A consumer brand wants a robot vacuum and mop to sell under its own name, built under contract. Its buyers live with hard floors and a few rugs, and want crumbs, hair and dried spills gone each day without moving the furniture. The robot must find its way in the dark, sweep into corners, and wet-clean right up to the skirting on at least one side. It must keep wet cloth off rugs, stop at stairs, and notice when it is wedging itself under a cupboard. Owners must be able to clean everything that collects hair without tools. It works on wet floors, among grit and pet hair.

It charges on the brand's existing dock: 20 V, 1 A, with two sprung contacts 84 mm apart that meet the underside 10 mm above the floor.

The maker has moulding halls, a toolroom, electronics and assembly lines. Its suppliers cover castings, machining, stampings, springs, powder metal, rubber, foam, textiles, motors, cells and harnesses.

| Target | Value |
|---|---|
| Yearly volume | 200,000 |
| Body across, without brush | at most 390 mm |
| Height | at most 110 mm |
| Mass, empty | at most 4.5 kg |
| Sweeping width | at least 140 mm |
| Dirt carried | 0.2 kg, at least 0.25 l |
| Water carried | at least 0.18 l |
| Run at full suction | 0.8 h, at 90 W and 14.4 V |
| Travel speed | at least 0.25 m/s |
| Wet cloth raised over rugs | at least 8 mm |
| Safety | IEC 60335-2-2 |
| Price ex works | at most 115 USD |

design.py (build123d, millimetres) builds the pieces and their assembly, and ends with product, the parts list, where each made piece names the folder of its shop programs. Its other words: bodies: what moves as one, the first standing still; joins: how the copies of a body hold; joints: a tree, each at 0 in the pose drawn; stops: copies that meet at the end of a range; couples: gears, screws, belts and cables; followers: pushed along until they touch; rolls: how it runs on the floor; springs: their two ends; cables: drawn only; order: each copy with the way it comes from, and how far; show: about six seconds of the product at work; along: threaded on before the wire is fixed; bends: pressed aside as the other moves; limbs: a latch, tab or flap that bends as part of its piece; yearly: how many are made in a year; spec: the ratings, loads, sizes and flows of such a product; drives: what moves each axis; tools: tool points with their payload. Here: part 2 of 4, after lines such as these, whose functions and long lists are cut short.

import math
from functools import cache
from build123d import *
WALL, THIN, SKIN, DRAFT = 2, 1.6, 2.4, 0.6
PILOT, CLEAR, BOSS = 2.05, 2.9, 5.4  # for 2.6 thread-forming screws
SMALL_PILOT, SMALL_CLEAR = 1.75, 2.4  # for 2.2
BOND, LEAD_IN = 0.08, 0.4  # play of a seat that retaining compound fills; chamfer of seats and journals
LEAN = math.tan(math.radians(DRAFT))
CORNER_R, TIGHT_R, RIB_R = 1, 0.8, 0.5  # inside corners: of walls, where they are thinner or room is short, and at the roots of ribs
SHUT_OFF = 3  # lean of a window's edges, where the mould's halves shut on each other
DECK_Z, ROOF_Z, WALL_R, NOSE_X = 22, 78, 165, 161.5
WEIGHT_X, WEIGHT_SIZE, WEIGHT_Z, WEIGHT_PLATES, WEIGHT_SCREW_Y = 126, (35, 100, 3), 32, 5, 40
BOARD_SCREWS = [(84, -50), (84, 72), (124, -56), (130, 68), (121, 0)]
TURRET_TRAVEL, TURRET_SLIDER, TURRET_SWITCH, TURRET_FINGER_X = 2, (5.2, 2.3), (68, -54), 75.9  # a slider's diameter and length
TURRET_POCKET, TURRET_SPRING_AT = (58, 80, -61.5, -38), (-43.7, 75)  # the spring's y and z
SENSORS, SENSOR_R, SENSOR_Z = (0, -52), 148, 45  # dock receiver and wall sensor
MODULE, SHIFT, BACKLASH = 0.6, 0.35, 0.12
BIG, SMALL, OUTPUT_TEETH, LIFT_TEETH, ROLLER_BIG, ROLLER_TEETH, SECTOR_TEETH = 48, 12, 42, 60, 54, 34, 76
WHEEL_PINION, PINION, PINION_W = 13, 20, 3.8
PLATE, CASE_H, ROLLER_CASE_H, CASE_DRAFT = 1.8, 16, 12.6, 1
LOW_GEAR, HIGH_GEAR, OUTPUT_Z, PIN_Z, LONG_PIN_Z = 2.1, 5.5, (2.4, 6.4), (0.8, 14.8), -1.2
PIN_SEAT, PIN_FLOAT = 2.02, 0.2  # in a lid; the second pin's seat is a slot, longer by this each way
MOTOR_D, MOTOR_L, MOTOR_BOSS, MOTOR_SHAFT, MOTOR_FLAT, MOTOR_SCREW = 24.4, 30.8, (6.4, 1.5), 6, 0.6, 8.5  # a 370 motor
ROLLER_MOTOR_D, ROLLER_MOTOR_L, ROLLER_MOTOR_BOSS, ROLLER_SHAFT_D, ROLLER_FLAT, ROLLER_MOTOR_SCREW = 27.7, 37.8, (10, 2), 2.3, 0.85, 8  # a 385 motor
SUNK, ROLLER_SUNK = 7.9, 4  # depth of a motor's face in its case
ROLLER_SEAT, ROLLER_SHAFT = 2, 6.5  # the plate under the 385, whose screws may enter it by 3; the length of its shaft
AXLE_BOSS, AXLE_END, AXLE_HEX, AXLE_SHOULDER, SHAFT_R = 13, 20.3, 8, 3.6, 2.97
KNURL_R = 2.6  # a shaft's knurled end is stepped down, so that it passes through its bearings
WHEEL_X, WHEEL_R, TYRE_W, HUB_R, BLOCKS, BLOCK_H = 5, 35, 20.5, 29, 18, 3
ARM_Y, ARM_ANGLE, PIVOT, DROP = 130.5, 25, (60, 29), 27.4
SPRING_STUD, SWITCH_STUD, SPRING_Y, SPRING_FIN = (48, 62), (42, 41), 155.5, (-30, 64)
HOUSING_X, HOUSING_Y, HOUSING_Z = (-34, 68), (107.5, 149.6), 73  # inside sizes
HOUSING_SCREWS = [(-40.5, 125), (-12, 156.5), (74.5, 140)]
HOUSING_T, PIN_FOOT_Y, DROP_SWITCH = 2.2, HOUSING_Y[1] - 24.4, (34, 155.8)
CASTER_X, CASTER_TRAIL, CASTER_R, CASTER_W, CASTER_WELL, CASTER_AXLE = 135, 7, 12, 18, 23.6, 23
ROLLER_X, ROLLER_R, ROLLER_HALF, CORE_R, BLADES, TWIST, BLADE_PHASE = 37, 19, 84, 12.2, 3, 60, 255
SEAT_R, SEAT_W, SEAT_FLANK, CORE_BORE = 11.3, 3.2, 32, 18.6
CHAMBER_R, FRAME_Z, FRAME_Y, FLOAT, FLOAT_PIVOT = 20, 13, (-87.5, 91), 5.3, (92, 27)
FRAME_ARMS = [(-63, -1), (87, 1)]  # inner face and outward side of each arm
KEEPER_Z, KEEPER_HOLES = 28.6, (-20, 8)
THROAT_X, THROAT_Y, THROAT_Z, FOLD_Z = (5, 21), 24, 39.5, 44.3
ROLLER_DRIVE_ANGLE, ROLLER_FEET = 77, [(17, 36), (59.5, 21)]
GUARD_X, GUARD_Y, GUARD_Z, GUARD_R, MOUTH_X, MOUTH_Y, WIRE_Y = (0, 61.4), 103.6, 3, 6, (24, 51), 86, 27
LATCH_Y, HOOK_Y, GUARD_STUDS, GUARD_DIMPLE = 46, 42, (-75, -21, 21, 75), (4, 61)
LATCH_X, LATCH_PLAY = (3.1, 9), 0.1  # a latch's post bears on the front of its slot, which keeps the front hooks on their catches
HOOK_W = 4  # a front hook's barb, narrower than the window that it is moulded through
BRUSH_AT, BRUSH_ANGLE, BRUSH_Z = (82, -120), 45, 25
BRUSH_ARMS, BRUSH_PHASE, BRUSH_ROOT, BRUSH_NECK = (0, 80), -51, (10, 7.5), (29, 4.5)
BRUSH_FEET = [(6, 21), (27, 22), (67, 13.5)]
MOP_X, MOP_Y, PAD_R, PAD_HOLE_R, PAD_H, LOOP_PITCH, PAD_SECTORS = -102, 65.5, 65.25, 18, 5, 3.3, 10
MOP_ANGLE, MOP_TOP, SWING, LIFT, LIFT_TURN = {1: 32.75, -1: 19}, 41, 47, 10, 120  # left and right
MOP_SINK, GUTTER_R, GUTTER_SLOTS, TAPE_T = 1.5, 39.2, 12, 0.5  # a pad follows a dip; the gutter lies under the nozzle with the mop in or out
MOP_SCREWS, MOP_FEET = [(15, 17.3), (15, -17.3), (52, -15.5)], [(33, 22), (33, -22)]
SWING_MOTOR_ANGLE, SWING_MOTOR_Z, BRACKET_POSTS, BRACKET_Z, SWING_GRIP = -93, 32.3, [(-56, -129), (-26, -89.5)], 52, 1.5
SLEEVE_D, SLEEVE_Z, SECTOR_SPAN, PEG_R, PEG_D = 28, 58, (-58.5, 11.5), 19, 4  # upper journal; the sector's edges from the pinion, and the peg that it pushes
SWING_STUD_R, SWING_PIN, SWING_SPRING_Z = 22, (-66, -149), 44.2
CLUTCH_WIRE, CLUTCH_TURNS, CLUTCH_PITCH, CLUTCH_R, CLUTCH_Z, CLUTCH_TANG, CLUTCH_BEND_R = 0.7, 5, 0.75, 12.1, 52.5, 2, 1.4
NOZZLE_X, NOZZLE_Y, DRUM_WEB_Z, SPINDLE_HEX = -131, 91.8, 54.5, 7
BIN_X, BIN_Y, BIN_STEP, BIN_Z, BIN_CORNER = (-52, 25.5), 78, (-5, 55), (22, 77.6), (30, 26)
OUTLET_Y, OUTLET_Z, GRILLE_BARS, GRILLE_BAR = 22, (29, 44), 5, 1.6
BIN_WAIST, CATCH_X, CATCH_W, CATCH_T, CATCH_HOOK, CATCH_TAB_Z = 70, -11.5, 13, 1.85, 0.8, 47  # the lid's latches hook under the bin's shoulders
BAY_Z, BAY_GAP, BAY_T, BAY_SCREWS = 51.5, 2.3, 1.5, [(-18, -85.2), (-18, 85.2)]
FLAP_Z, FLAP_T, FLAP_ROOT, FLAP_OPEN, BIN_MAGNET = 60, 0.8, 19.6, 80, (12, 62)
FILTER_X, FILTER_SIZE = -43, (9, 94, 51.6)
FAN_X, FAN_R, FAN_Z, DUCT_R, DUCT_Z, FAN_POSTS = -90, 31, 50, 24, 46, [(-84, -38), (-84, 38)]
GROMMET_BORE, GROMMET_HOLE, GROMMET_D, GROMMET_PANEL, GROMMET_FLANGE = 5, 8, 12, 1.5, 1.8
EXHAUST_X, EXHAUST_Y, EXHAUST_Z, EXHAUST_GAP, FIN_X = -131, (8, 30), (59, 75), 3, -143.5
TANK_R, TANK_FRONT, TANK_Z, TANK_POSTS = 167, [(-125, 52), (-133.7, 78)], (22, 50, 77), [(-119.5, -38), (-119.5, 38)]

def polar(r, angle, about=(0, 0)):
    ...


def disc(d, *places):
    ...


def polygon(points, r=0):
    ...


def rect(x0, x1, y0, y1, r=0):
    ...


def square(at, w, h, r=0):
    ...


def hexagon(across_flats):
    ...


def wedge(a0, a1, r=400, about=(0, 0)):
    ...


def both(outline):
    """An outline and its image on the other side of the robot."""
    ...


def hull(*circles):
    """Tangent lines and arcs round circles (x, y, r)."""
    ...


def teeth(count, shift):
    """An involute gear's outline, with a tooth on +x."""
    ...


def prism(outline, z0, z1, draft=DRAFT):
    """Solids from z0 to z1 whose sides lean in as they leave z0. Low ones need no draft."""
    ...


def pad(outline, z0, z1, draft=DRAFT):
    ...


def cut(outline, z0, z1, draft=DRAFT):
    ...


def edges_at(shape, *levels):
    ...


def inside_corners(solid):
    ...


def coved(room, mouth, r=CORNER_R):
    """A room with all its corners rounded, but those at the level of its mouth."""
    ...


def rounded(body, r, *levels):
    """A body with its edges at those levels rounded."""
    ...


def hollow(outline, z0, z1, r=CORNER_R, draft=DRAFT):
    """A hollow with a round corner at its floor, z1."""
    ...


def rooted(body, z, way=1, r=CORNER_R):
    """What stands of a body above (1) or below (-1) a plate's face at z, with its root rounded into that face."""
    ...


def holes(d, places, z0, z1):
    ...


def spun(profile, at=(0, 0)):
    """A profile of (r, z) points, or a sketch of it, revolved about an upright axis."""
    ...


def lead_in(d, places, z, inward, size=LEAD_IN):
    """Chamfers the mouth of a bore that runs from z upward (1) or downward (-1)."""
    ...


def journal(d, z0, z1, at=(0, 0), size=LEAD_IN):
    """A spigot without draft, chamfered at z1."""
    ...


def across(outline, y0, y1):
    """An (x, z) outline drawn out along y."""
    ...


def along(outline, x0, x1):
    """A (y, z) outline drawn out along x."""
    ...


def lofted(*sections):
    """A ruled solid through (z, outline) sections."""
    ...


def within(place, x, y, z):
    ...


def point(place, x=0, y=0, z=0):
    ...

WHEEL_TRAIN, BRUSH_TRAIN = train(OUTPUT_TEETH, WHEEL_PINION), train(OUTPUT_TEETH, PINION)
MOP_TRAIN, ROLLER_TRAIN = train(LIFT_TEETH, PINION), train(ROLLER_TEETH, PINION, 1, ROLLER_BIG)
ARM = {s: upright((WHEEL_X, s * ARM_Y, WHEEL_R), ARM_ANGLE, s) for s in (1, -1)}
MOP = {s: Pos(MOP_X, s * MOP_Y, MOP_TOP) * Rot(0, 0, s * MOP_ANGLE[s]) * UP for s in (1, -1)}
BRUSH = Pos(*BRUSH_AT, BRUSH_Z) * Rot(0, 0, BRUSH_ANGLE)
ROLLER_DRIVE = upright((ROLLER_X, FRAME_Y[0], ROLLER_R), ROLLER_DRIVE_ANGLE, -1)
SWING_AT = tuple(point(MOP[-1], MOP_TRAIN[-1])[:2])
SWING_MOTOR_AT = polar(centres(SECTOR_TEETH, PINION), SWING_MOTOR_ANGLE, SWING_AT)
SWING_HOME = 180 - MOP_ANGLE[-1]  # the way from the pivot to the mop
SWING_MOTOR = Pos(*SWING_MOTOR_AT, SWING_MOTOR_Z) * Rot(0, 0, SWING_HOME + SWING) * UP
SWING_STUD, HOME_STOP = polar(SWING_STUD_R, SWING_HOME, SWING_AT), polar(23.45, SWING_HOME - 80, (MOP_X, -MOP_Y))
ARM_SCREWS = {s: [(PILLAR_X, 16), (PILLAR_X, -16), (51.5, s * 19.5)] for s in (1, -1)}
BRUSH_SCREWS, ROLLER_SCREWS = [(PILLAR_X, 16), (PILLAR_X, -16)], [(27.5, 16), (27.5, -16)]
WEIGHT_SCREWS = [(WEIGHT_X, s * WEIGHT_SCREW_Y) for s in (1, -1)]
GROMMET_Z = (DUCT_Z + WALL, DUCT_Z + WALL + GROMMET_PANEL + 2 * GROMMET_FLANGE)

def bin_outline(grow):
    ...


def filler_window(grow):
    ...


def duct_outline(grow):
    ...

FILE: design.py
def make_weight_plate():
    """Five of these keep the caster on the floor with a full tank and the mops raised."""
    w, length, t = WEIGHT_SIZE
    with BuildPart() as plate:
        pad(square((0, 0), w, length, 3), 0, t, 0)
        holes(9, [(x - WEIGHT_X, 0) for x in (BOARD_SCREWS[-1][0], CASTER_X)], 0, t)
        holes(4, [(x - WEIGHT_X, y) for x, y in WEIGHT_SCREWS], 0, t)
    return plate.part


def make_battery_pad():
    with BuildPart() as foam:
        pad(square((0, 0), 30, 90, 2), 0, 1.5)
    return foam.part


# Gears and gear cases. A case lies with its output on z and its train along x.

def make_cluster_gear(big=BIG):
    with BuildPart() as gear:
        pad(teeth(SMALL, SHIFT), 0, 5, 0)
        pad(Rot(0, 0, -180 / SMALL % (360 / big)) * teeth(big, -SHIFT), 5, 8, 0)
        cut(disc(MODULE * big - 5.8) - disc(8), 8, 6.8)
        holes(2.15, [(0, 0)], 0, 8)
        lead_in(2.15, [(0, 0)], 0, 1, 0.3)
    return gear.part


def make_roller_cluster():
    return make_cluster_gear(ROLLER_BIG)


def make_output_gear():
    with BuildPart() as gear:
        pad(teeth(OUTPUT_TEETH, -SHIFT), *OUTPUT_Z, 0)
        pad(disc(9), PLATE + 0.2, OUTPUT_Z[0])
        cut(disc(19.6) - disc(13), OUTPUT_Z[0], OUTPUT_Z[0] + 2)
        cut(hexagon(AXLE_HEX + 0.05), OUTPUT_Z[1], AXLE_SHOULDER)
        holes(6, [(0, 0)], PLATE, OUTPUT_Z[1])
        lead_in(AXLE_HEX + 0.8, [(0, 0)], OUTPUT_Z[1], -1, 0.6)
    return gear.part


def make_brush_gear():
    with BuildPart() as gear:
        pad(teeth(OUTPUT_TEETH, -SHIFT), *OUTPUT_Z, 0)
        pad(disc(9), PLATE + 0.2, OUTPUT_Z[0])
        cut(disc(19.6) - disc(11), OUTPUT_Z[1], OUTPUT_Z[1] - 2)
        holes(2 * KNURL_R - 0.09, [(0, 0)], PLATE, OUTPUT_Z[1])
        lead_in(2 * KNURL_R - 0.09, [(0, 0)], PLATE + 0.2, 1)
    return gear.part


def make_roller_gear():
    with BuildPart() as gear:
        pad(teeth(ROLLER_TEETH, -SHIFT), *OUTPUT_Z, 0)
        pad(disc(11.6), PLATE, OUTPUT_Z[0])
        journal(10 - BOND, PLATE, PLATE - 4)  # bearing 6700
        cut(hexagon(5.3), PLATE - 4, OUTPUT_Z[1])
        lead_in(5.6, [(0, 0)], PLATE - 4, 1, 0.6)
        cut(disc(14.6), OUTPUT_Z[1], OUTPUT_Z[1] - 1.8)
    return gear.part


def pinion(count, shaft, flat):
    bore = lambda grow: disc(shaft + 0.04 + 2 * grow) & rect(-3, 3, -3, flat + 0.02 + grow)
    with BuildPart() as gear:
        pad(teeth(count, SHIFT), 0, PINION_W, 0)
        cut(bore(0), 0, PINION_W, 0)
        add([lofted((z, bore(0.3)), (z + inward * 0.3, bore(0))) for z, inward in ((0, 1), (PINION_W, -1))], mode=Mode.SUBTRACT)  # lead-ins
    return gear.part


def make_wheel_pinion():
    return pinion(WHEEL_PINION, 2, MOTOR_FLAT)


def make_pinion():
    return pinion(PINION, 2, MOTOR_FLAT)


def make_roller_pinion():
    return pinion(PINION, ROLLER_SHAFT_D, ROLLER_FLAT)


def make_swing_pinion():
    return pinion(PINION, 3, 1)


def stepped_shank(root, step, tip):
    """The (r, z) outline of a shaft from its head at root to the tip of its knurled end."""
    way = math.copysign(1, tip - root)
    return [(SHAFT_R, root), (SHAFT_R, step - 0.3 * way), (KNURL_R, step + 0.3 * way), (KNURL_R, tip - LEAD_IN * way), (KNURL_R - LEAD_IN, tip), (0, tip)]


AXLE_Z = (AXLE_SHOULDER, -AXLE_BOSS - 0.3, -AXLE_END)  # head, step and tip


def make_axle():
    with BuildPart() as axle:
        add(spun([(0, AXLE_SHOULDER), *stepped_shank(*AXLE_Z)]))
        pad(hexagon(AXLE_HEX), AXLE_SHOULDER, OUTPUT_Z[1], 0)
    return axle.part


def case_circles(output, places, big=BIG, can=MOTOR_D):
    gear_r = lambda count: MODULE * (count / 2 + 1 - SHIFT) + 2.3
    return [(0, 0, gear_r(output)), *((x, 0, gear_r(big)) for x in places[:-1]), (places[-1], 0, can / 2 + 2.8)]


def motor_seat(x, z0, z1, boss=MOTOR_BOSS, screw_at=MOTOR_SCREW):
    """The motor's face lies on z0; its screws are sunk in z1."""
    sunk = z1 + math.copysign(1.45, z0 - z1)
    holes(boss[0] + 0.1, [(x, 0)], z0, z1)
    add([spun([(0, z0), (1.35, z0), (1.35, sunk), (2.8, z1), (0, z1)], (x, k * screw_at)) for k in (-1, 1)], mode=Mode.SUBTRACT)


def gear_case(circles, places, screws, sunk=0, height=CASE_H, feet=(), foot_hole=CLEAR, can=MOTOR_D, seat=PLATE, **face):
    """Floor, wall, screw pillars and pin seats; with sunk, a pocket that takes the motor from outside."""
    rim, pins, motor = height - PLATE, [(x, 0) for x in places[:-1]], (places[-1], 0)
    outline = hull(*circles) + disc(BOSS + 0.4, *screws)
    room = prism(hull(*[(x, y, r - PLATE + 0.25) for x, y, r in circles]), rim, PLATE, CASE_DRAFT)
    pad(outline, 0, PLATE / 2)
    pad(outline, PLATE / 2, rim, CASE_DRAFT)
    add(rounded(room, TIGHT_R, PLATE) - rooted(prism(disc(BOSS, *screws), rim, PLATE, -CASE_DRAFT), PLATE, r=RIB_R), mode=Mode.SUBTRACT)
    for x, y in feet:
        pad(hull((x, y, 3), (x + (min(max(x, 0), motor[0]) - x) / 3, y * 2 / 3, 4)), 0, PLATE)
        holes(foot_hole, [(x, y)], 0, PLATE)
    for at, z in zip(pins, (LOW_GEAR, HIGH_GEAR)):
        pad(disc(4.6, at), PLATE, z - 0.1)
    if sunk:
        add(rooted(prism(disc(can + 3, motor), PLATE, sunk + seat), PLATE, r=TIGHT_R))
        hollow(disc(can + 0.6, motor), 0, sunk, TIGHT_R)
        motor_seat(motor[0], sunk, sunk + seat, **face)
    if len(pins) > 1:  # the low gear's pin has its seat in a boss outside
        pad(disc(4.6, pins[0]), 0, LONG_PIN_Z - 1)
    for at, z in zip(pins, (LONG_PIN_Z, PIN_Z[0]) if len(pins) > 1 else (0,)):
        holes(1.98, [at], z, HIGH_GEAR)
    for at, z in zip(pins, (LOW_GEAR, HIGH_GEAR)):
        lead_in(1.98, [at], z - 0.1, -1, 0.2)
    cut(disc(PILOT, *screws), rim, 0)


def gear_lid(circles, places, screws, height=CASE_H):
    rim, pins = height - PLATE, [(x, 0) for x in places[:-1]]
    pad(hull(*circles) + disc(BOSS, *screws), rim, height)
    for at, z in zip(pins, (LOW_GEAR, HIGH_GEAR)):
        pad(disc(4.6, at), rim, z + 8.2)
    # The seats are blind, so that the pins are trapped. The first pin locates the lid, and the second clocks it in a slot along the train.
    floor = min(PIN_Z[1], height - 0.6) + 0.1
    holes(PIN_SEAT, pins[:1], LOW_GEAR, floor)
    lead_in(PIN_SEAT, pins[:1], LOW_GEAR + 8.2, 1, 0.3)
    for x, y in pins[1:]:
        slot = lambda grow: hull((x - PIN_FLOAT, y, PIN_SEAT / 2 + grow), (x + PIN_FLOAT, y, PIN_SEAT / 2 + grow))
        cut(slot(0), HIGH_GEAR, floor, 0)
        add(lofted((HIGH_GEAR + 8.2, slot(0.3)), (HIGH_GEAR + 8.5, slot(0))), mode=Mode.SUBTRACT)
    holes(CLEAR, screws, rim, height)


def axle_boss():
    """Two seats for sintered bushes 6 x 10 x 6, with a shoulder between them."""
    add(rooted(prism(disc(14), 0, -AXLE_BOSS), 0, -1, TIGHT_R))
    cut(disc(8.4), -AXLE_BOSS, PLATE)
    holes(9.94, [(0, 0)], -AXLE_BOSS, 6 - AXLE_BOSS)
    holes(9.94, [(0, 0)], PLATE - 6, PLATE)
    lead_in(9.94, [(0, 0)], -AXLE_BOSS, 1)
    lead_in(9.94, [(0, 0)], PLATE, -1)


# Wheel modules

def on_arm(side, x, z):
    return within(ARM[side], x, side * ARM_Y, z)


def arm_circles(side):
    return case_circles(OUTPUT_TEETH, WHEEL_TRAIN) + [(*on_arm(side, *PIVOT), 5.5)]


def wheel_arm(side):
    pivot = on_arm(side, *PIVOT)
    with BuildPart() as arm:
        gear_case(arm_circles(side), WHEEL_TRAIN, ARM_SCREWS[side], SUNK)
        axle_boss()
        pad(disc(8.6, pivot), PLATE, CASE_H - PLATE)
        cut(disc(4.8, pivot), CASE_H - PLATE, PLATE)
        holes(4.15, [pivot], 0, PLATE)
    return arm.part


def arm_lid(side):
    spring, switch, reach = on_arm(side, *SPRING_STUD), on_arm(side, *SWITCH_STUD), SPRING_Y - ARM_Y
    with BuildPart() as lid:
        gear_lid(arm_circles(side), WHEEL_TRAIN, ARM_SCREWS[side])
        holes(4.15, [on_arm(side, *PIVOT)], 0, CASE_H)
        pad(disc(4.7, spring), CASE_H, reach + 1.5)
        cut(disc(SMALL_PILOT, spring), reach + 1.5, reach - 5.5)
        pad(disc(4, switch), CASE_H, reach + 2)
    return lid.part


def make_left_arm():
    return wheel_arm(1)


def make_right_arm():
    return wheel_arm(-1)


def make_left_arm_lid():
    return arm_lid(1)


def make_right_arm_lid():
    return arm_lid(-1)


def make_wheel_hub():
    web = -1 - TYRE_W
    with BuildPart() as hub:
        pad(disc(2 * HUB_R), web, web + WALL)
        pad(disc(2 * HUB_R) - disc(2 * HUB_R - 5.6), web + WALL, -1)
        pad(disc(10.4), web + WALL, AXLE_Z[1])
        fillet(edges_at(hub, web + WALL).filter_by(lambda edge: edge.radius < HUB_R - 1), CORNER_R)
        for k in range(6):
            add(rooted(prism(Rot(0, 0, 60 * k) * rect(4.6, HUB_R - 1.5, -0.7, 0.7), web + WALL, web + 6), web + WALL, r=RIB_R))
        holes(2 * KNURL_R - 0.08, [(0, 0)], -AXLE_END, AXLE_Z[1])
        lead_in(2 * KNURL_R - 0.08, [(0, 0)], AXLE_Z[1], -1, 0.5)
    return hub.part


def make_tyre():
    middle, web, base = -1 - TYRE_W / 2, -1 - TYRE_W, WHEEL_R - BLOCK_H
    block = polygon([(base - 1, -4.3), (WHEEL_R - 0.15, -3.3), (WHEEL_R, 0), (WHEEL_R - 0.15, 3.3), (base - 1, 4.3)])
    with BuildPart() as tyre:
        for row, side in enumerate((-1, web)):
            with BuildSketch(mode=Mode.PRIVATE) as tread:
                Circle(base)
                with PolarLocations(0, BLOCKS, 90 - ARM_ANGLE + row * 180 / BLOCKS):
                    add(block)
            pad(tread.sketch, middle, side)
        cut(disc(2 * HUB_R), web, web + WALL)
        cut(disc(2 * HUB_R), web + WALL, -1)
    return tyre.part


def housing_body(side, grow):
    (x0, x1), (y0, y1) = HOUSING_X, HOUSING_Y
    body = prism(rect(x0 - grow, x1 + grow, side * (y0 - grow), side * (y1 + grow), 2 + grow), DECK_Z, HOUSING_Z + grow)
    return rounded(body, CORNER_R + grow, HOUSING_Z + grow)


def housing_windows(side):
    """For the motor, for the arm's studs (the rear edge stops the drop) and for the side brush drive."""
    x1, (y0, y1) = HOUSING_X[1], HOUSING_Y
    windows = (25.8, 67.3, y0 - 4.8, y0 + 3.4, 70.5), (30.24, 53.6, y1 - 3.2, y1 + 4.6, 66), (x1 - 1.5, x1 + 3.6, 109.6, 131, 42)
    return [prism(rect(a, b, side * c, side * d), DECK_Z, top, SHUT_OFF) for a, b, c, d, top in windows]


def wheel_housing(side):
    (x0, x1), (y0, y1), (fin_x, fin_z) = HOUSING_X, HOUSING_Y, SPRING_FIN
    sided = lambda a, b, c, d: rect(a, b, side * c, side * d)
    with BuildPart() as housing:
        add(housing_body(side, HOUSING_T))
        for x, y in HOUSING_SCREWS:
            pad(hull((x, side * y, 3.2), (min(max(x, x0 + 3), x1 - 3), side * min(y, y1 - 3), 4.5)), DECK_Z, DECK_Z + WALL)
            holes(CLEAR, [(x, side * y)], DECK_Z, DECK_Z + WALL)
        pad(sided(fin_x - 3.2, fin_x + 0.4, y1, SPRING_Y + 4), DECK_Z, fin_z + 4)  # the spring hooks over this fin
        cut(sided(fin_x - 4, fin_x + 1, SPRING_Y - 0.7, SPRING_Y + 0.7), fin_z + 4, fin_z + 1.2)
        add(housing_body(side, 0), mode=Mode.SUBTRACT)
        add(housing_windows(side), mode=Mode.SUBTRACT)
    return housing.part


def make_left_housing():
    return wheel_housing(1)


def make_right_housing():
    return wheel_housing(-1)


def tube(outer, wire, length):
    """A coil spring, as fitted."""
    with BuildPart() as spring:
        pad(disc(outer) - disc(outer - 2 * wire), 0, length, 0)
    return spring.part


WHEEL_SPRING_ENDS = (SPRING_STUD[0] - 3.1, SPRING_STUD[1]), (SPRING_FIN[0], SPRING_FIN[1])
# 8.8 N at the tyre: more would lift the pads off the floor when the tank is empty
WHEEL_SPRING = dict(wire=0.7, outer=6.5, active_coils=34, free_length=35, fitted_length=round(math.dist(*WHEEL_SPRING_ENDS), 1), ends="hooks")
MOP_SPRING_Z = (56.3, 73.7)
MOP_SPRING = dict(wire=0.7, outer=11.6, active_coils=4, free_length=23.5, fitted_length=round(MOP_SPRING_Z[1] - MOP_SPRING_Z[0], 1), ends="closed")
SWING_SPRING_ENDS = tuple(Vector(*a, SWING_SPRING_Z) + (Vector(b) - Vector(a)).normalized() * 2.05 for a, b in ((SWING_STUD, SWING_PIN), (SWING_PIN, SWING_STUD)))
SWING_SPRING = dict(wire=0.5, outer=6, active_coils=42, free_length=31, fitted_length=round(math.dist(*SWING_SPRING_ENDS), 1), ends="hooks")
TURRET_SPRING = dict(wire=0.35, outer=4, active_coils=11, free_length=24, fitted_length=round(TURRET_FINGER_X - TURRET_POCKET[0] - 0.1, 1), ends="closed")


def make_wheel_spring():
    return tube(WHEEL_SPRING["outer"], WHEEL_SPRING["wire"], WHEEL_SPRING["fitted_length"])


def make_mop_spring():
    return tube(MOP_SPRING["outer"], MOP_SPRING["wire"], MOP_SPRING["fitted_length"])


def make_swing_spring():
    return tube(SWING_SPRING["outer"], SWING_SPRING["wire"], SWING_SPRING["fitted_length"])


def make_turret_spring():
    return tube(TURRET_SPRING["outer"], TURRET_SPRING["wire"], TURRET_SPRING["fitted_length"])


# Caster

def caster_bowl(inset):
    return spun([(0, 8 + inset), (13 - 0.4 * inset, 8 + inset), (23 - inset, 15 + 0.5 * inset), (23.1 - inset, 19 + inset), (0, 19 + inset)])


def caster_hood(grow):
    return square((-CASTER_TRAIL, 0), 2 * CASTER_R + 1.8 + 2 * grow, CASTER_W + 1 + 2 * grow, 4 + grow)


def make_caster_fork():
    roof = 2 * CASTER_R + 0.8
    with BuildPart() as fork:
        add(caster_bowl(0) - caster_bowl(THIN))
        add((prism(caster_hood(THIN), 7, roof + THIN) & caster_bowl(0.5)) + prism(caster_hood(THIN - 12 * LEAN), 19, roof + THIN))
        cut(caster_hood(0), 7, roof)
        pad(disc(8), roof + THIN, 28.7)
        holes(3.94, [(0, 0)], roof, 28.7)
        add(prism(disc(3, (20, 0)), 8, 15, 0) - caster_bowl(0.45), mode=Mode.SUBTRACT)
        add(across(disc(2.96, (-CASTER_TRAIL, CASTER_R)), -25, 25), mode=Mode.SUBTRACT)
    return fork.part


def make_caster_wheel():
    half = CASTER_W / 2
    with BuildPart() as wheel:
        with BuildSketch(Plane.XZ):
            with BuildLine():
                ThreePointArc((CASTER_R - 2, -half), (CASTER_R, 0), (CASTER_R - 2, half))
                Polyline((CASTER_R - 2, half), (1.68, half), (1.58, 0), (1.68, -half), (CASTER_R - 2, -half))
            make_face()
        revolve(axis=Axis.Z)
        for s in (1, -1):
            cut(disc(17) - disc(7), s * half, s)
    return wheel.part


def make_caster_axle():
    """Knurled at the end that goes in last."""
    return make_dowel(3, CASTER_AXLE)


STEM_Z, STEM_GROOVE, GRIP_CORD = (2 * CASTER_R + 0.8, 41.1, 44), (3.2, 1), 0.7  # head's seat, groove and tip; the groove takes an O-ring 3.2 x 0.7


def make_caster_stem():
    """Its grip ring squeezes through the bore, so that the caster pulls out by hand for cleaning."""
    (seat, groove, tip), (d, w) = STEM_Z, STEM_GROOVE
    with BuildPart() as stem:
        add(spun([(0, seat - 1), (3.2, seat - 1), (3.2, seat), (2, seat), (2, groove), (d / 2, groove), (d / 2, groove + w), (2, groove + w), (2, tip - 0.4), (1.6, tip), (0, tip)]))
    return stem.part


# Roller module

def arch(r):
    """The chamber's section: a half round on two flaring legs."""
    foot = r + 0.03 * (ROLLER_R - FRAME_Z)
    return (disc(2 * r, (ROLLER_X, ROLLER_R)) & rect(0, 80, ROLLER_R, 60)) + polygon([(ROLLER_X - foot, FRAME_Z), (ROLLER_X + foot, FRAME_Z), (ROLLER_X + r, ROLLER_R), (ROLLER_X - r, ROLLER_R)])


def throat(grow):
    return rect(THROAT_X[0] - grow, THROAT_X[1] + grow, -THROAT_Y - grow, THROAT_Y + grow, 3 + grow)


def make_roller_frame():
    (y0, y1), front, ledge = FRAME_Y, ROLLER_X + CHAMBER_R + PLATE, FRAME_Z + PLATE
    chamber = across(arch(CHAMBER_R), y0, y1 + 3) & prism(rect(0, 80, y0 + THIN, y1 + 0.3), FRAME_Z, 45)
    with BuildPart() as frame:
        add(across(arch(CHAMBER_R + PLATE), y0, y1 + 3) & prism(rect(0, 80, y0 - 5, y1 + PLATE + 0.3), FRAME_Z, 45))
        pad(rect(GUARD_X[0], 17, y0, y1 + PLATE) + both(rect(-5, 1, 83, -y0)), FRAME_Z, ledge)
        pad(throat(PLATE), FRAME_Z, THROAT_Z)
        add(rounded(prism(square((ROLLER_X, y1 + 6), 18, 13.2, 1), FRAME_Z, ROLLER_R + 8.9), RIB_R, ROLLER_R + 8.9))  # pocket of the idle cap
        fillet(inside_corners(frame.solid()), TIGHT_R)
        for x, z in ROLLER_FEET:
            add(prism(rect(x - 2.95, x + 2.95, y0 - 1, y0 + 9), FRAME_Z, z + 3) & prism(rect(0, 80, y0, 0), FRAME_Z, 45, 0))
        for y, s in FRAME_ARMS:
            pad(rect(front - 1, FLOAT_PIVOT[0] + 4, y, y + 3 * s) + rect(FLOAT_PIVOT[0] - 3.4, FLOAT_PIVOT[0] + 4, y - 3 * s, y), FRAME_Z, FLOAT_PIVOT[1] + 3.5)
            cut(square((FLOAT_PIVOT[0] + KEEPER_HOLES[0], y), 10, 8), FLOAT_PIVOT[1] + 3.5, KEEPER_Z - 2.12)  # the keeper's nose stops it here
            add(across(disc(2.97, FLOAT_PIVOT), y - 2 * s, y + 4 * s), mode=Mode.SUBTRACT)
        pad(both(rect(front - 1, front + 1, HOOK_Y - 3, HOOK_Y + 3)), FRAME_Z, ledge)  # catches of the guard's hooks
        add(coved(chamber.solid(), FRAME_Z, TIGHT_R), mode=Mode.SUBTRACT)
        cut(throat(0), FRAME_Z, THROAT_Z)
        cut(square((ROLLER_X, y1 + 5), 14.5, 12), FRAME_Z, ROLLER_R + 7.1)
        cut(both(rect(2, LATCH_X[1] + LATCH_PLAY, LATCH_Y - 1.7, LATCH_Y + 0.7)), FRAME_Z, ledge + TIGHT_R)  # narrow, so that a latch cannot be overbent
        add(across(disc(18.7, (ROLLER_X, ROLLER_R)), y0, y0 + 3), mode=Mode.SUBTRACT)
        add(across(disc(PILOT, *ROLLER_FEET), y0, y0 + 7.5), mode=Mode.SUBTRACT)
    return frame.part


def make_keeper():
    with BuildPart() as keeper:
        pad(hull(*[(x, 0, 2.9) for x in KEEPER_HOLES]) + square((KEEPER_HOLES[0], -3.1), 6, 6.2, 1), -1, 1)
        holes(CLEAR, [(x, 0) for x in KEEPER_HOLES], -1, 1)
    return keeper.part


def roller_feet():
    return [within(ROLLER_DRIVE, x, FRAME_Y[0], z) for x, z in ROLLER_FEET]


def roller_circles():
    return case_circles(ROLLER_TEETH, ROLLER_TRAIN, ROLLER_BIG, ROLLER_MOTOR_D)

def make_roller_case():
    with BuildPart() as case:
        gear_case(roller_circles(), ROLLER_TRAIN, ROLLER_SCREWS, ROLLER_SUNK, ROLLER_CASE_H, roller_feet(),
                  can=ROLLER_MOTOR_D, seat=ROLLER_SEAT, boss=ROLLER_MOTOR_BOSS, screw_at=ROLLER_MOTOR_SCREW)
        pad(disc(18.5), 0, -3.2)
        holes(15 + BOND, [(0, 0)], PLATE - 4, PLATE)  # bearing 6700
        lead_in(15 + BOND, [(0, 0)], PLATE, -1)
        holes(13, [(0, 0)], -3.2, 0)
        pad(disc(4.6, (ROLLER_TRAIN[0], 0)) - disc(1.98, (ROLLER_TRAIN[0], 0)), 0, PLATE / 2)
    return case.part


def make_roller_lid():
    with BuildPart() as lid:
        gear_lid(roller_circles(), ROLLER_TRAIN, ROLLER_SCREWS, ROLLER_CASE_H)
        pad(disc(4.6, (ROLLER_TRAIN[0], 0)), ROLLER_CASE_H, ROLLER_CASE_H + 0.8)
    return lid.part


def twisted(section, z0, z1):
    """A section that winds round the roller's core."""
    rate = TWIST / (ROLLER_HALF - WALL)
    return Solid.extrude_linear_with_rotation(Pos(0, 0, z0) * Rot(0, 0, rate * z0 - TWIST / 2) * section.face(), (0, 0, 0), (0, 0, z1 - z0), rate * (z1 - z0))


def strip_section(*crown):
    """A foot that fits its seat, and the (r, y) points of one side above it."""
    r = crown[0][0]
    side = [(SEAT_R, SEAT_W / 2), (r, SEAT_W / 2 + (r - SEAT_R) / math.tan(math.radians(SEAT_FLANK))), *crown[1:]]
    return polygon(side + [(x, -y) for x, y in side[::-1]])


def roller_half():
    """z runs from the roller's middle to its end flange. Each blade and row of bristles has its seat."""
    pad(disc(2 * CORE_R), 0, ROLLER_HALF - WALL, 0)
    seat = twisted(strip_section((CORE_R + 0.3,)), -1, ROLLER_HALF)
    add([Rot(0, 0, 180 * k / BLADES) * seat for k in range(2 * BLADES)], mode=Mode.SUBTRACT)
    pad(disc(31), ROLLER_HALF - WALL, ROLLER_HALF)
    cut(disc(CORE_BORE), 0, ROLLER_HALF - WALL)


def roller_key(grow):
    """Clocks one half on the other."""
    return square((CORE_BORE / 2, 0), 4, 3 + 2 * grow)


def make_drive_half():
    with BuildPart() as half:
        roller_half()
        add(prism(Rot(0, 0, ROLLER_DRIVE_ANGLE - BLADE_PHASE) * hexagon(5.05), ROLLER_HALF, ROLLER_HALF + 6) & spun([(0, ROLLER_HALF), (8.1, ROLLER_HALF), (2.1, ROLLER_HALF + 6), (0, ROLLER_HALF + 6)]))
        cut(disc(2), ROLLER_HALF - WALL, ROLLER_HALF + 4)
        cut(disc(CORE_BORE + 2.06) - roller_key(0), 0, 1.5)
    return half.part


def make_idle_half():
    with BuildPart() as half:
        roller_half()
        pad(disc(5.4), ROLLER_HALF, ROLLER_HALF + 1.2)
        journal(4 - BOND, ROLLER_HALF + 1.2, ROLLER_HALF + 5.2)  # bearing 684
        pad(disc(CORE_BORE + 2) - disc(CORE_BORE) - roller_key(0.1), 0, -1.5)
    return half.part


def helical(section):
    """A strip for the roller's core, notched for the guard's wire."""
    with BuildPart() as strip:
        add(twisted(section, 0.2, ROLLER_HALF - WALL - 0.2))
        cut(disc(50) - disc(26.8), WIRE_Y - 1.9, WIRE_Y + 1.9, 0)
    return strip.part


def make_blade():
    return helical(strip_section((11.9,), (12.8, 2.3), (13.8, 0.9), (ROLLER_R - 0.05, 0.5)))


def make_idle_cap():
    with BuildPart() as cap:
        pad(square((0, 0), 14.1, 14.1, 2), 0, 10)
        holes(9 + BOND, [(0, 0)], 0, 4)  # bearing 684
        lead_in(9 + BOND, [(0, 0)], 0, 1)
        cut(disc(7), 4, 5.4)
        cut(square((0, 0), 10.4, 10.4, 1.5), 10, 6.8)
    return cap.part


def guard_dish(inset):
    (x0, x1), y = GUARD_X, GUARD_Y
    return lofted((GUARD_Z + inset, rect(19.5 + 0.15 * inset, 53 - 0.35 * inset, 3.2 - y + 0.6 * inset, y - 3.2 - 0.6 * inset, GUARD_R - inset)),
                  (8.5 + 0.75 * inset, rect(x0 + 0.1 + inset, x1 - 0.1 - inset, 0.1 + inset - y, y - 0.1 - inset, GUARD_R - inset)),
                  (FRAME_Z - 0.1 + inset, rect(x0 + inset, x1 - inset, inset - y, y - inset, GUARD_R - inset)))


def guard_barbs():
    return both(rect(3, 7.5, LATCH_Y + 0.4, LATCH_Y + 1.4) + rect(GUARD_X[1] - 2.2, GUARD_X[1] - 1.2, HOOK_Y - HOOK_W / 2, HOOK_Y + HOOK_W / 2))


def hook_slots():
    return both(square((GUARD_X[1] - 1, HOOK_Y), 4, 12.4) - square((GUARD_X[1] - 1, HOOK_Y), 5, 10))


def make_guard():
    top, catch, x1 = FRAME_Z - 0.1, FRAME_Z + PLATE + 0.05, GUARD_X[1]
    # Walls that meet the frame's all round the chamber and throat, and the stop of the idle cap
    (y0, y1), front = FRAME_Y, ROLLER_X + CHAMBER_R + 0.2
    wall = rect(15.2, front + 1.4, y0 + 0.1, y1 + 1.8) + throat(THIN) - rect(16.8, front, y0 + 1.5, y1 + 0.2) - throat(0)
    rooms = (guard_dish(1.5) - prism(wall, 3.5, catch)).solids()
    with BuildPart() as guard:
        add(guard_dish(0))
        add([coved(room, top + 1.5, RIB_R) for room in rooms], mode=Mode.SUBTRACT)
        add(prism(both(disc(3.5, GUARD_DIMPLE)), GUARD_Z, top, 0) - guard_dish(0.3), mode=Mode.SUBTRACT)
        add(prism(square((ROLLER_X, ROLLER_HALF + 12.2), 10, 1.6), 3.5, top) & guard_dish(0.8))
        add(across(disc(18.9, (ROLLER_X, ROLLER_R)), y0 - 1, y0 + 3), mode=Mode.SUBTRACT)
        cut(square((ROLLER_X, y1 + 1), 14.6, 3), top, ROLLER_R - 7.1)
        add(prism(square((ROLLER_X, ROLLER_HALF + 10), 1.6, 4), 3.5, ROLLER_R - 7.1) & guard_dish(0.8))
        pad(square((ROLLER_X, ROLLER_HALF + 12.2), 10, 1.5), top, ROLLER_R)
        cut(rect(*MOUTH_X, -MOUTH_Y, MOUTH_Y, 0.8) - both(rect(0, 80, WIRE_Y - 1.2, WIRE_Y + 1.2)), GUARD_Z, GUARD_Z + 1.6)
        pad(both(rect(MOUTH_X[0] - 4, MOUTH_X[1] + 2, WIRE_Y - 1.2, WIRE_Y + 1.2)), GUARD_Z + 1, GUARD_Z + 2.3)
        # Latches: a blade in a window, pinched toward the middle, with a finger recess beside it
        cut(both(rect(2, 15.2, LATCH_Y - 4, LATCH_Y + 6, 0.8) + (disc(20, (9, LATCH_Y - 6)) - disc(22, (9, LATCH_Y - 1)) & rect(2, 15.2, 0, 80))), 2, top, 0)
        add(prism(both(rect(3, 15.6, LATCH_Y - 0.62, LATCH_Y + 0.62)), 3, top) & guard_dish(0))
        pad(both(rect(*LATCH_X, LATCH_Y - 0.52, LATCH_Y + 0.52)), top, catch + 2)
        for s in (1, -1):
            add(along(polygon([(s * (LATCH_Y + 0.4), catch), (s * (LATCH_Y + 1.4), catch), (s * (LATCH_Y + 1.4), catch + 0.5), (s * (LATCH_Y + 0.4), catch + 1.8)]), 3.2, 7.5))
        # Front hooks, cut free of the rim
        cut(hook_slots(), top, 10.1)
        pad(both(rect(x1 - 1.4, x1 - 0.1, HOOK_Y - 5, HOOK_Y + 5)), top, catch + 2)
        cut(both(rect(x1 - 2.7, x1 - 1.4, HOOK_Y - 2.5, HOOK_Y + 2.5)), 5, top, 0)
        for s in (1, -1):
            add(across(polygon([(x1 - 1.2, catch), (x1 - 2.2, catch), (x1 - 2.2, catch + 0.5), (x1 - 1.2, catch + 1.8)]), s * (HOOK_Y - HOOK_W / 2), s * (HOOK_Y + HOOK_W / 2)))
        for y in GUARD_STUDS:
            pad(hull((18.5, y - 2, 2.2), (18.5, y + 2, 2.2)), GUARD_Z + 1.3, GUARD_Z - 0.7)
        holes(2, [(18.5, y) for y in GUARD_STUDS], GUARD_Z - 0.7, GUARD_Z + 0.4)
    return guard.part


def make_guard_lip():
    with BuildPart() as lip:
        pad(rect(-1.6, 1.6, -MOUTH_Y, MOUTH_Y, 0.5), 0, 1)
    return lip.part


def bellows_body(wall):
    """One fold between two cuffs. One is bonded on the bay's collar, the other stretched over the frame's throat; suction presses both on."""
    seat = PLATE - (THROAT_Z - FRAME_Z) * LEAN - 0.2
    folds = [(THROAT_Z - 2.7, seat + 0.9), (THROAT_Z - 1.5, seat), (THROAT_Z + 0.3, seat), (FOLD_Z, seat + 3.5), (BAY_Z - 2.7, BAY_T), (BAY_Z, BAY_T)]
    return lofted(*[(z, throat(grow + wall)) for z, grow in folds])


def make_bellows():
    with BuildPart() as bellows:
        add(bellows_body(1.2))
        add(bellows_body(0), mode=Mode.SUBTRACT)
    return bellows.part


# Side brush

def make_brush_case():
    with BuildPart() as case:
        gear_case(case_circles(OUTPUT_TEETH, BRUSH_TRAIN), BRUSH_TRAIN, BRUSH_SCREWS, feet=BRUSH_FEET, foot_hole=SMALL_CLEAR)
        axle_boss()
    return case.part


def make_brush_lid():
    post = within(BRUSH, *polar(SENSOR_R, SENSORS[1]), 0)
    with BuildPart() as lid:
        gear_lid(case_circles(OUTPUT_TEETH, BRUSH_TRAIN), BRUSH_TRAIN, BRUSH_SCREWS)
        motor_seat(BRUSH_TRAIN[-1], CASE_H, CASE_H - PLATE)
        pad(disc(BOSS, post), CASE_H, SENSOR_Z - BRUSH_Z)
        holes(PILOT, [post], CASE_H - PLATE, SENSOR_Z - BRUSH_Z)
    return lid.part


def brush_arm(r0, r1, start=0.0):
    root, neck = (Vector(r, 0, z) for r, z in (BRUSH_ROOT, BRUSH_NECK))
    plane = Plane(root + (neck - root) * start, z_dir=neck - root)
    length = (neck - root).length * (1 - start)
    return Solid.make_cylinder(r0, length, plane) if r0 == r1 else Solid.make_cone(r0, r1, length, plane)


BRUSH_SPINDLE_Z = (6.6, BRUSH_Z - AXLE_BOSS - 0.2, BRUSH_Z + PLATE + 0.3, BRUSH_Z + OUTPUT_Z[1])  # foot, top of the hexagon, step, tip


def make_brush_spindle():
    return hexagon_spindle(*BRUSH_SPINDLE_Z)


def make_brush_hub():
    """A magnet holds it on the spindle's hexagon, so that it pulls off by hand."""
    foot, top = BRUSH_SPINDLE_Z[0], BRUSH_Z - AXLE_BOSS - 0.3
    with BuildPart() as hub:
        add(spun([(0, 3), (9, 3), (11.8, 4.6), (12, 6), (11.8, top), (10, top), (9.8, 5.6), (5.9, 5.6), (5.8, top), (0, top)]))
        flat = across(polygon([(11.2, 3), (11.4, BRUSH_ROOT[1]), (11.2, top), (14, top), (14, 3)]), -6, 6)
        add([Rot(0, 0, a + k * 180) * flat for a in BRUSH_ARMS for k in (0, 1)], mode=Mode.SUBTRACT)
        cut(hexagon(SPINDLE_HEX + 0.25), top, foot)
        lead_in(SPINDLE_HEX + 0.5, [(0, 0)], top, -1, 0.7)
        holes(6.1, [(0, 0)], foot - 2, foot)
        arm = (brush_arm(2.6, 1.8) - brush_arm(0.9, 0.9, 0.65)) - prism(disc(21), 0, top, 0)
        add([Rot(0, 0, a) * arm for a in BRUSH_ARMS])
    return hub.part



def mop_housing(swings):
    tower, roof, pivot = -36, -34.3, (MOP_TRAIN[-1], 0)
    tang = lambda grow: rect(12, CLUTCH_COIL_R + CLUTCH_BEND_R + CLUTCH_TANG + 0.75 + grow, -0.85 - grow, 0.85 + grow)
    with BuildPart() as housing:
        gear_case(case_circles(LIFT_TEETH, MOP_TRAIN), MOP_TRAIN, MOP_SCREWS, SUNK)
        add(rooted(prism(disc(30.8) + tang(1.5), 0, tower), 0, -1, TIGHT_R))
        hollow(disc(27.2), PLATE, roof, TIGHT_R)
        cut(tang(0), PLATE, roof)  # the clutch spring's tang slides in this groove
        pad(disc(8) - disc(4.4), roof, roof + 2.2)  # centres the spring's washer
        if swings:  # a sleeve round the motor is the upper journal; the swing spring hooks on the stud
            shoulder, top, stud = MOP_TOP - BRACKET_Z + 0.2, MOP_TOP - SLEEVE_Z, (MOP_TRAIN[-1] - SWING_STUD_R, 0)
            pad(disc(SLEEVE_D + 2.2, pivot), PLATE / 2, shoulder)
            add(spun([(0, shoulder), (SLEEVE_D / 2 + 0.08, shoulder), (SLEEVE_D / 2 - 0.02, top + 0.3), (SLEEVE_D / 2 - 0.3, top), (0, top)], pivot))
            cut(disc(MOTOR_D + 0.65 - 2 * top * LEAN, pivot), top, PLATE / 2)
            pad(disc(4, stud), 0, shoulder)
    return housing.part


def make_mop_housing():
    return mop_housing(False)


def make_swing_housing():
    return mop_housing(True)


def make_mop_base():
    pivot, rim = (MOP_TRAIN[-1], 0), CASE_H - PLATE
    with BuildPart() as base:
        gear_lid(case_circles(LIFT_TEETH, MOP_TRAIN), MOP_TRAIN, MOP_SCREWS)
        for x, y in MOP_FEET:
            pad(hull((x, y, 3.2), (x, y * 2 / 3, 4)), rim, CASE_H)
        holes(SMALL_CLEAR, MOP_FEET, rim, CASE_H)
        pad(disc(22.4) - disc(18.9), rim, 10.5, 0.52)
        pad(disc(22.4), CASE_H, CASE_H + 0.9)
        holes(19 + BOND, [(0, 0)], 10.5, 15.5)  # bearing 6800
        lead_in(19 + BOND, [(0, 0)], 10.5, 1, 0.3)
        holes(15, [(0, 0)], 15, CASE_H + 0.9)
        foot = MOP_TOP - DECK_Z - 0.05
        pad(disc(16, pivot) - disc(12.4, pivot), CASE_H, foot, 0)
        lead_in(12.4, [pivot], foot, -1, 0.3)
        peg = SWING_MOTOR_ANGLE + SECTOR_SPAN[0] - math.degrees(math.asin((PEG_D / 2 + 0.02) / PEG_R))
        pad(disc(PEG_D, within(MOP[-1], *polar(PEG_R, peg, SWING_AT), 0)), CASE_H, foot - 0.3)  # the swing sector pushes this
    return base.part


def lift_gear(hand):
    """Two greased ramps between two walls. hand 1: the drum climbs as it turns to the left on the gear."""
    top, lead, crest = MOP_TOP - OUTPUT_Z[0], (LIFT + MOP_SINK) * 360 / LIFT_TURN, DRUM_WEB_Z - MOP_SINK
    ring = prism(disc(20.4) - disc(12.9), top, crest, 0.9)
    edges = [Edge.make_helix(lead, lead / 2, r, (0, 0, top - 2.55), lefthand=hand < 0) for r in (5.5, 11)]
    above = Solid.extrude(Face.make_surface_from_curves(*edges), (0, 0, 30))
    walls = prism(rect(-12, 12, -2.05, 2.05), top, crest)
    with BuildPart() as gear:
        pad(teeth(LIFT_TEETH, -SHIFT), top - 4, top, 0)
        add(spun([(10.8, top), (11.1, top - 2), (15.2, top - 2), (15.5, top)]), mode=Mode.SUBTRACT)
        pad(disc(12.2), top - 4, MOP_TOP - 10.5)
        journal(10 - BOND, MOP_TOP - 10.5, MOP_TOP - 15.5)  # bearing 6800
        add(ring - (above - walls) - (Rot(0, 0, 180) * above - walls))
        add(spun([(0, 25), (3.94, 25), (3.14, 25.8), (3.04, top - 4), (3.09, top), (0, top)]), mode=Mode.SUBTRACT)
    return gear.part


def make_left_lift_gear():
    return lift_gear(1)


def make_right_lift_gear():
    return lift_gear(-1)


SPINDLE_Z = (6.3, 15, 48.2, 62)  # foot, top of the hexagon, step, tip
CLUTCH_H, CLUTCH_COIL_R = CLUTCH_TURNS * CLUTCH_PITCH + CLUTCH_WIRE, CLUTCH_R + CLUTCH_WIRE / 2 + 0.05
CLUTCH_GROOVE = (CLUTCH_Z - 0.15, CLUTCH_Z + CLUTCH_H + 0.15)


def make_lift_drum():
    """It is pressed down to the spindle's step. The clutch spring lies in its groove."""
    web, tip, (low, high), (_, _, step, top) = (DRUM_WEB_Z, MOP_SPRING_Z[0]), 42.4, CLUTCH_GROOVE, SPINDLE_Z
    lug = polygon([(-1.5, tip), (1.5, tip), (1.65, web[0]), (-1.65, web[0])]) + disc(3, (0, tip))
    bore, flange = KNURL_R - 0.045, CLUTCH_R + 0.65
    with BuildPart() as drum:
        add(spun([(SHAFT_R + 0.01, step - 0.3), (4.5, step - 0.3), (4.6, web[0]), (10.5, web[0]), (10.7, 42), (11.9, 42), (CLUTCH_R, low - 1.2), (flange - 0.05, low - 1), (flange, low), (CLUTCH_R, low),
                  (CLUTCH_R, high), (flange - 0.03, high), (flange, high + 0.6), (flange - 0.03, high + 1.2), (10.7, high + 1.2), (10.6, web[1]), (4.8, web[1]), (4.7, top), (bore, top), (bore, step + 0.4)]))
        add(along(lug, -11.2, 11.2) - prism(disc(13.9), tip - 2, web[0], 1))
    return drum.part


def make_clutch_spring():
    """A wrap spring: the drum overruns it when it mops, and winds it tight in reverse."""
    r, middle = CLUTCH_WIRE / 2, CLUTCH_COIL_R
    with BuildPart() as spring:
        with BuildLine(Plane.XY.offset(r)) as tang:
            CenterArc((middle + CLUTCH_BEND_R, 0), CLUTCH_BEND_R, 190, 80)
            Line((middle + CLUTCH_BEND_R, -CLUTCH_BEND_R), (middle + CLUTCH_BEND_R + CLUTCH_TANG, -CLUTCH_BEND_R))
        with BuildSketch(Plane(tang.wire() @ 0, z_dir=tang.wire() % 0)):
            Circle(r - 0.01)
        sweep(path=tang.wire())
        pad(disc(2 * middle + CLUTCH_WIRE) - disc(2 * middle - CLUTCH_WIRE), 0, CLUTCH_H, 0)
    return spring.part


def hexagon_spindle(foot, shoulder, step, tip):
    with BuildPart() as spindle:
        pad(hexagon(SPINDLE_HEX), foot, shoulder, 0)
        add(spun([(0, shoulder), *stepped_shank(shoulder, step, tip)]))
    return spindle.part


def make_mop_spindle():
    return hexagon_spindle(*SPINDLE_Z)


def make_mop_disc():
    r, boss, foot = PAD_R - 0.5, PAD_HOLE_R - 2, SPINDLE_Z[0]
    with BuildPart() as plate:
        with BuildSketch(Plane.XZ):
            with BuildLine():
                RadiusArc((0, 1.5), (boss, 3), -(boss ** 2 + 1.5 ** 2) / 3)
                Polyline((boss, 3), (boss + 0.2, PAD_H), (r, PAD_H), (r, PAD_H + 1.4), (r - 0.6, PAD_H + WALL), (boss - 1.4, PAD_H + WALL), (boss - 1.6, 4.4), (6, 3.4), (0, 3.4), (0, 1.5))
            make_face()
        revolve(axis=Axis.Z)
        pad(disc(11.6), 3.3, SPINDLE_Z[1] - 0.5)
        cut(hexagon(SPINDLE_HEX + 0.25), SPINDLE_Z[1], foot)
        lead_in(SPINDLE_HEX + 0.5, [(0, 0)], SPINDLE_Z[1] - 0.5, -1, 0.7)
        holes(6.1, [(0, 0)], foot - 3, foot)
        cut(disc(2 * GUTTER_R + 7) - disc(2 * GUTTER_R - 7), PAD_H + WALL, PAD_H + 1.1)  # a gutter catches the water, and holes pass it to the pad
        holes(5, gutter_holes(), PAD_H, PAD_H + WALL)
    return plate.part


def gutter_holes():
    return [polar(GUTTER_R + 0.5, 360 * k / GUTTER_SLOTS) for k in range(GUTTER_SLOTS)]


def make_hook_tape():
    with BuildPart() as tape:
        pad(disc(2 * PAD_R - 3) - disc(2 * PAD_HOLE_R + 2) - disc(8, *gutter_holes()), 0, TAPE_T)
    return tape.part


def make_pad_backing():
    """Loop fabric, which peels off the disc's hook tape for washing."""
    with BuildPart() as backing:
        pad(disc(2 * PAD_R) - disc(2 * PAD_HOLE_R), 0, 1)
    return backing.part


def make_swing_bracket():
    """It carries the upper journal and the swing motor, and keeps both hooks of the spring on their studs."""
    motor_screws, top, floor = [point(SWING_MOTOR, k * 4.5)[:2] for k in (-1, 1)], BRACKET_Z + WALL, SWING_MOTOR_Z - WALL
    pocket = lambda grow: Pos(*SWING_MOTOR_AT) * Rot(0, 0, SWING_HOME + SWING) * square((0, 0), 12.8 + 2 * grow, 10.8 + 2 * grow, 0.5 + grow)
    studs = [(*polar(SWING_STUD_R, SWING_HOME + SWING * k / 2, SWING_AT), 3.5) for k in range(3)]
    housing = rect(HOUSING_X[0] - HOUSING_T - 0.1, 0, -200, HOUSING_T + 0.1 - HOUSING_Y[0], 4)
    with BuildPart() as bracket:
        pad(hull((*SWING_AT, SLEEVE_D / 2 + 1.9), (*SWING_MOTOR_AT, 10), (*SWING_PIN, 3.5), *studs, (*BRACKET_POSTS[1], 3.5)) - housing, BRACKET_Z, top)
        pad(disc(SLEEVE_D + 3.6, SWING_AT), top, SLEEVE_Z, 1.5)
        pad(pocket(1.3), BRACKET_Z, floor)
        cut(pocket(0), top, SWING_MOTOR_Z)
        cut(disc(SLEEVE_D + 0.48, SWING_AT), BRACKET_Z, SLEEVE_Z, 1)
        holes(CLEAR, BRACKET_POSTS, BRACKET_Z, top)
        holes(4.1, [SWING_MOTOR_AT], floor, SWING_MOTOR_Z)
        holes(1.8, motor_screws, floor, SWING_MOTOR_Z)
        holes(3.5, motor_screws, floor, SWING_MOTOR_Z - SWING_GRIP)
    return bracket.part


def make_swing_sector():
    """It draws the mop in by its peg and lets the spring take it out, so that an obstacle pushes the mop in past the gears."""
    with BuildPart() as sector:
        pad(disc(21) + (teeth(SECTOR_TEETH, -SHIFT) & wedge(*SECTOR_SPAN, 40)), 0, 2.8)
        holes(16.25, [(0, 0)], 0, 2.8)
        lead_in(16.25, [(0, 0)], 2.8, -1)
    return sector.part


# Air and water

def make_bin():
    (z0, z1), (step_x, step_z), x = BIN_Z, BIN_STEP, FILTER_X
    y = FILTER_SIZE[1] / 2 + 0.1
    waist = lambda grow: rect(-100, 100, -100, 100) - rect(-90, step_x - grow + 0.3, grow - BIN_WAIST, BIN_WAIST - grow, 4 - grow)
    step = lambda grow: prism(waist(grow), step_z + grow, z0 - 1, -DRAFT)
    room = (prism(bin_outline(-WALL), z1, z0 + WALL) - step(WALL)).solid()
    with BuildPart() as dust_bin:
        add(prism(bin_outline(0), z1, z0) - rounded(step(0), CORNER_R, step_z))
        pad(bin_outline(1.2) - both(square((CATCH_X, BIN_Y + 2), CATCH_W + 0.6, 4)), z1 - WALL, z1)
        add(coved(room, z1), mode=Mode.SUBTRACT)
        channel = rect(BIN_X[0] + 1, x + FILTER_SIZE[0] + 2.1, y - 4, y + 2) - rect(x - 0.1, x + FILTER_SIZE[0] + 0.1, 0, y) - rect(BIN_X[0], x - 2.1, 0, y)
        pad(both(channel), z0 + 1, z0 + WALL + FILTER_SIZE[2], 0.52)
        add(across(polygon([(BIN_X[0], z0), (BIN_X[0] + 3.2, z0), (BIN_X[0], z0 + 3.2)]), -BIN_Y, BIN_Y), mode=Mode.SUBTRACT)  # leads it past the gasket
        pad(throat(1.4) + rect(FLAP_ROOT, BIN_X[1] - 1, -THROAT_Y - 1.4, THROAT_Y + 1.4), step_z + 1, FLAP_Z)  # seat of the flap
        cut(throat(0), step_z, FLAP_Z - 1.4)
        cut(throat(-0.1) & rect(0, FLAP_ROOT, -50, 50), FLAP_Z - 1.4, FLAP_Z)
        pad(disc(8.6, BIN_MAGNET) - disc(6.1, BIN_MAGNET), step_z + WALL, step_z + WALL + 2)
        add(along(rect(-OUTLET_Y, OUTLET_Y, *OUTLET_Z, 2), BIN_X[0] - 1, BIN_X[0] + 3), mode=Mode.SUBTRACT)
    return dust_bin.part


def make_inlet_flap():
    """Bonded along its front edge. Suction lifts it, and it keeps the dirt in when the bin is carried."""
    with BuildPart() as flap:
        pad(rect(THROAT_X[0] - 1.2, BIN_X[1] - WALL - 0.4, -THROAT_Y - 1.2, THROAT_Y + 1.2, 1), 0, FLAP_T)
    return flap.part


def catch_windows():
    """Over each hook the latch is open, and a slide reaches in there from the side."""
    window = lambda grow: rect(CATCH_X - 3 - grow, CATCH_X + 3 + grow, BIN_STEP[1] - 0.05, BIN_Z[1])
    nose, reach = BIN_Y - CATCH_HOOK - 0.6, 25
    section = lambda y, grow: (Pos(0, y, 0) * (Plane.XZ * window(grow).face())).outer_wire()
    return [Solid.make_loft([section(s * nose, 0), section(s * (nose + reach), reach * math.tan(math.radians(SHUT_OFF)))], ruled=True) for s in (1, -1)]


def make_bin_lid():
    """A finger behind each tab pulls its latch off the shoulder."""
    z, y, catch, tip = BIN_Z[1], BIN_Y + 0.05, BIN_STEP[1] - 0.05, BIN_Y - 0.25 - CATCH_HOOK
    latches = both(rect(CATCH_X - CATCH_W / 2, CATCH_X + CATCH_W / 2, y, y + CATCH_T))
    with BuildPart() as lid:
        pad(bin_outline(1.2) + latches, z, z + WALL)
        pad(bin_outline(-WALL - 0.15) - bin_outline(-WALL - 1.35) - rect(-60, FILTER_X, -51, 51), z, z - 2.8)
        pad(latches, z, CATCH_TAB_Z, 0.52)
        add(catch_windows(), mode=Mode.SUBTRACT)
        for s in (1, -1):
            add(along(polygon([(s * (y + 0.5), catch), (s * tip, catch), (s * (tip + 0.05), catch - 0.6), (s * (y + 0.5), catch - 3.6)]), CATCH_X - 2.9, CATCH_X + 2.9))
        add(rooted(rounded(prism(both(square((CATCH_X, 14), 22, 22, 6)), z, z - 10), CORNER_R + WALL, z - 10), z, -1))  # finger wells
        hollow(both(square((CATCH_X, 14), 18, 18, 4)), z + WALL, z - 8)
    return lid.part


def make_bin_bay():
    """It stands on the chassis' wall under the shell, and shuts the bin off from wiring and drives. Its shelf carries the inlet."""
    shelf, top = BAY_Z + BAY_T, ROOF_Z - 0.05
    with BuildPart() as bay:
        add(rounded(prism(bin_outline(BAY_GAP + 1.7), BAY_Z, top), TIGHT_R, top))  # its rim clears the root of the scanner's well
        for x, y in BAY_SCREWS:
            pad(hull((x, y, 3.2), (x, 0.9 * y, 4.5)), BAY_Z, shelf)
        holes(CLEAR, BAY_SCREWS, BAY_Z, shelf)
        hollow(bin_outline(BAY_GAP), top, shelf, TIGHT_R)
        cut(bin_outline(BAY_GAP - 0.4) & rect(-200, BIN_STEP[0] + 0.75, -100, 100), BAY_Z, shelf + TIGHT_R)
        pad(throat(BAY_T), BAY_Z, BAY_Z - 2.7)  # collar of the bellows
        cut(throat(0), shelf, BAY_Z - 2.7)
        pad(square(BIN_MAGNET, 12.8, 16.8) - square(BIN_MAGNET, 10.2, 14.2) - square((BIN_MAGNET[0] + 6, BIN_MAGNET[1]), 4, 6), BAY_Z, BAY_Z - 1.5)  # locates the bin's sensor
    return bay.part


def make_inlet_gasket():
    """The bin comes down on it face to face."""
    with BuildPart() as gasket:
        pad(throat(4) - throat(0), 0, 3, 0)
    return gasket.part


def make_filter_seal():
    """Shuts the clean side of the filter under the lid."""
    with BuildPart() as seal:
        pad(rect(BIN_X[0] + WALL + 0.1, FILTER_X + FILTER_SIZE[0] + 2, -50, 50, 1), 0, 3, 0)
    return seal.part


def make_bin_gasket():
    with BuildPart() as gasket:
        pad(square((0, 0), 2 * OUTLET_Y + 10, OUTLET_Z[1] - OUTLET_Z[0] + 12, 2) - square((0, 0), 2 * OUTLET_Y, OUTLET_Z[1] - OUTLET_Z[0], 2), 0, 4.5, 0)
    return gasket.part


def make_duct_plate():
    face, (top, sleeve) = BIN_X[0] - 2.65, GROMMET_Z
    with BuildPart() as plate:
        pad(duct_outline(WALL) & rect(-200, face, -50, 50), DUCT_Z, top)
        for x, y in FAN_POSTS:
            pad(hull((x, y, GROMMET_D / 2), (x, y * 0.6, 8)), DUCT_Z, top)
            pad(disc(GROMMET_BORE, (x, y)), top, sleeve)  # the screw bears on this, and leaves the grommet soft
        pad(rect(face - THIN, face, -DUCT_R - WALL, DUCT_R + WALL), DUCT_Z + 1, BAY_Z)
        cut(disc(CLEAR + 0.05, *FAN_POSTS), DUCT_Z, sleeve)
        holes(32, [(FAN_X, 0)], DUCT_Z, FAN_Z)
    return plate.part


def make_exhaust_seal():
    """Round the fan's outlet, in the channel between tank and shell."""
    w, h, web = EXHAUST_Y[1] - EXHAUST_Y[0], EXHAUST_Z[1] - EXHAUST_Z[0], EXHAUST_GAP + 1.1
    with BuildPart() as seal:
        pad(square((0, 0), w + 2 * web, h + 2 * web, 1) - square((0, 0), w, h, 2), 0, 4, 0)
    return seal.part


def make_filler_seal():
    """Keeps spilt water on the tank, out of the robot."""
    with BuildPart() as seal:
        pad(filler_window(4) - filler_window(0), 0, 1.5)
    return seal.part


def make_fan_seal():
    with BuildPart() as seal:
        pad(disc(46) - disc(34), 0, 3, 0)
    return seal.part


def tank_outline(inset):
    (x0, y0), (x1, y1) = TANK_FRONT
    half = [(x0 - inset, y0 - 0.16 * inset), (x1 - 0.72 * inset, y1 - inset), (-180, y1 - inset)]
    with BuildSketch() as outline:
        add(polygon(half + [(x, -y) for x, y in half[::-1]]))
        Circle(TANK_R - inset, mode=Mode.INTERSECT)
        fillet(outline.vertices(), 3.5 - inset)
    return outline.sketch
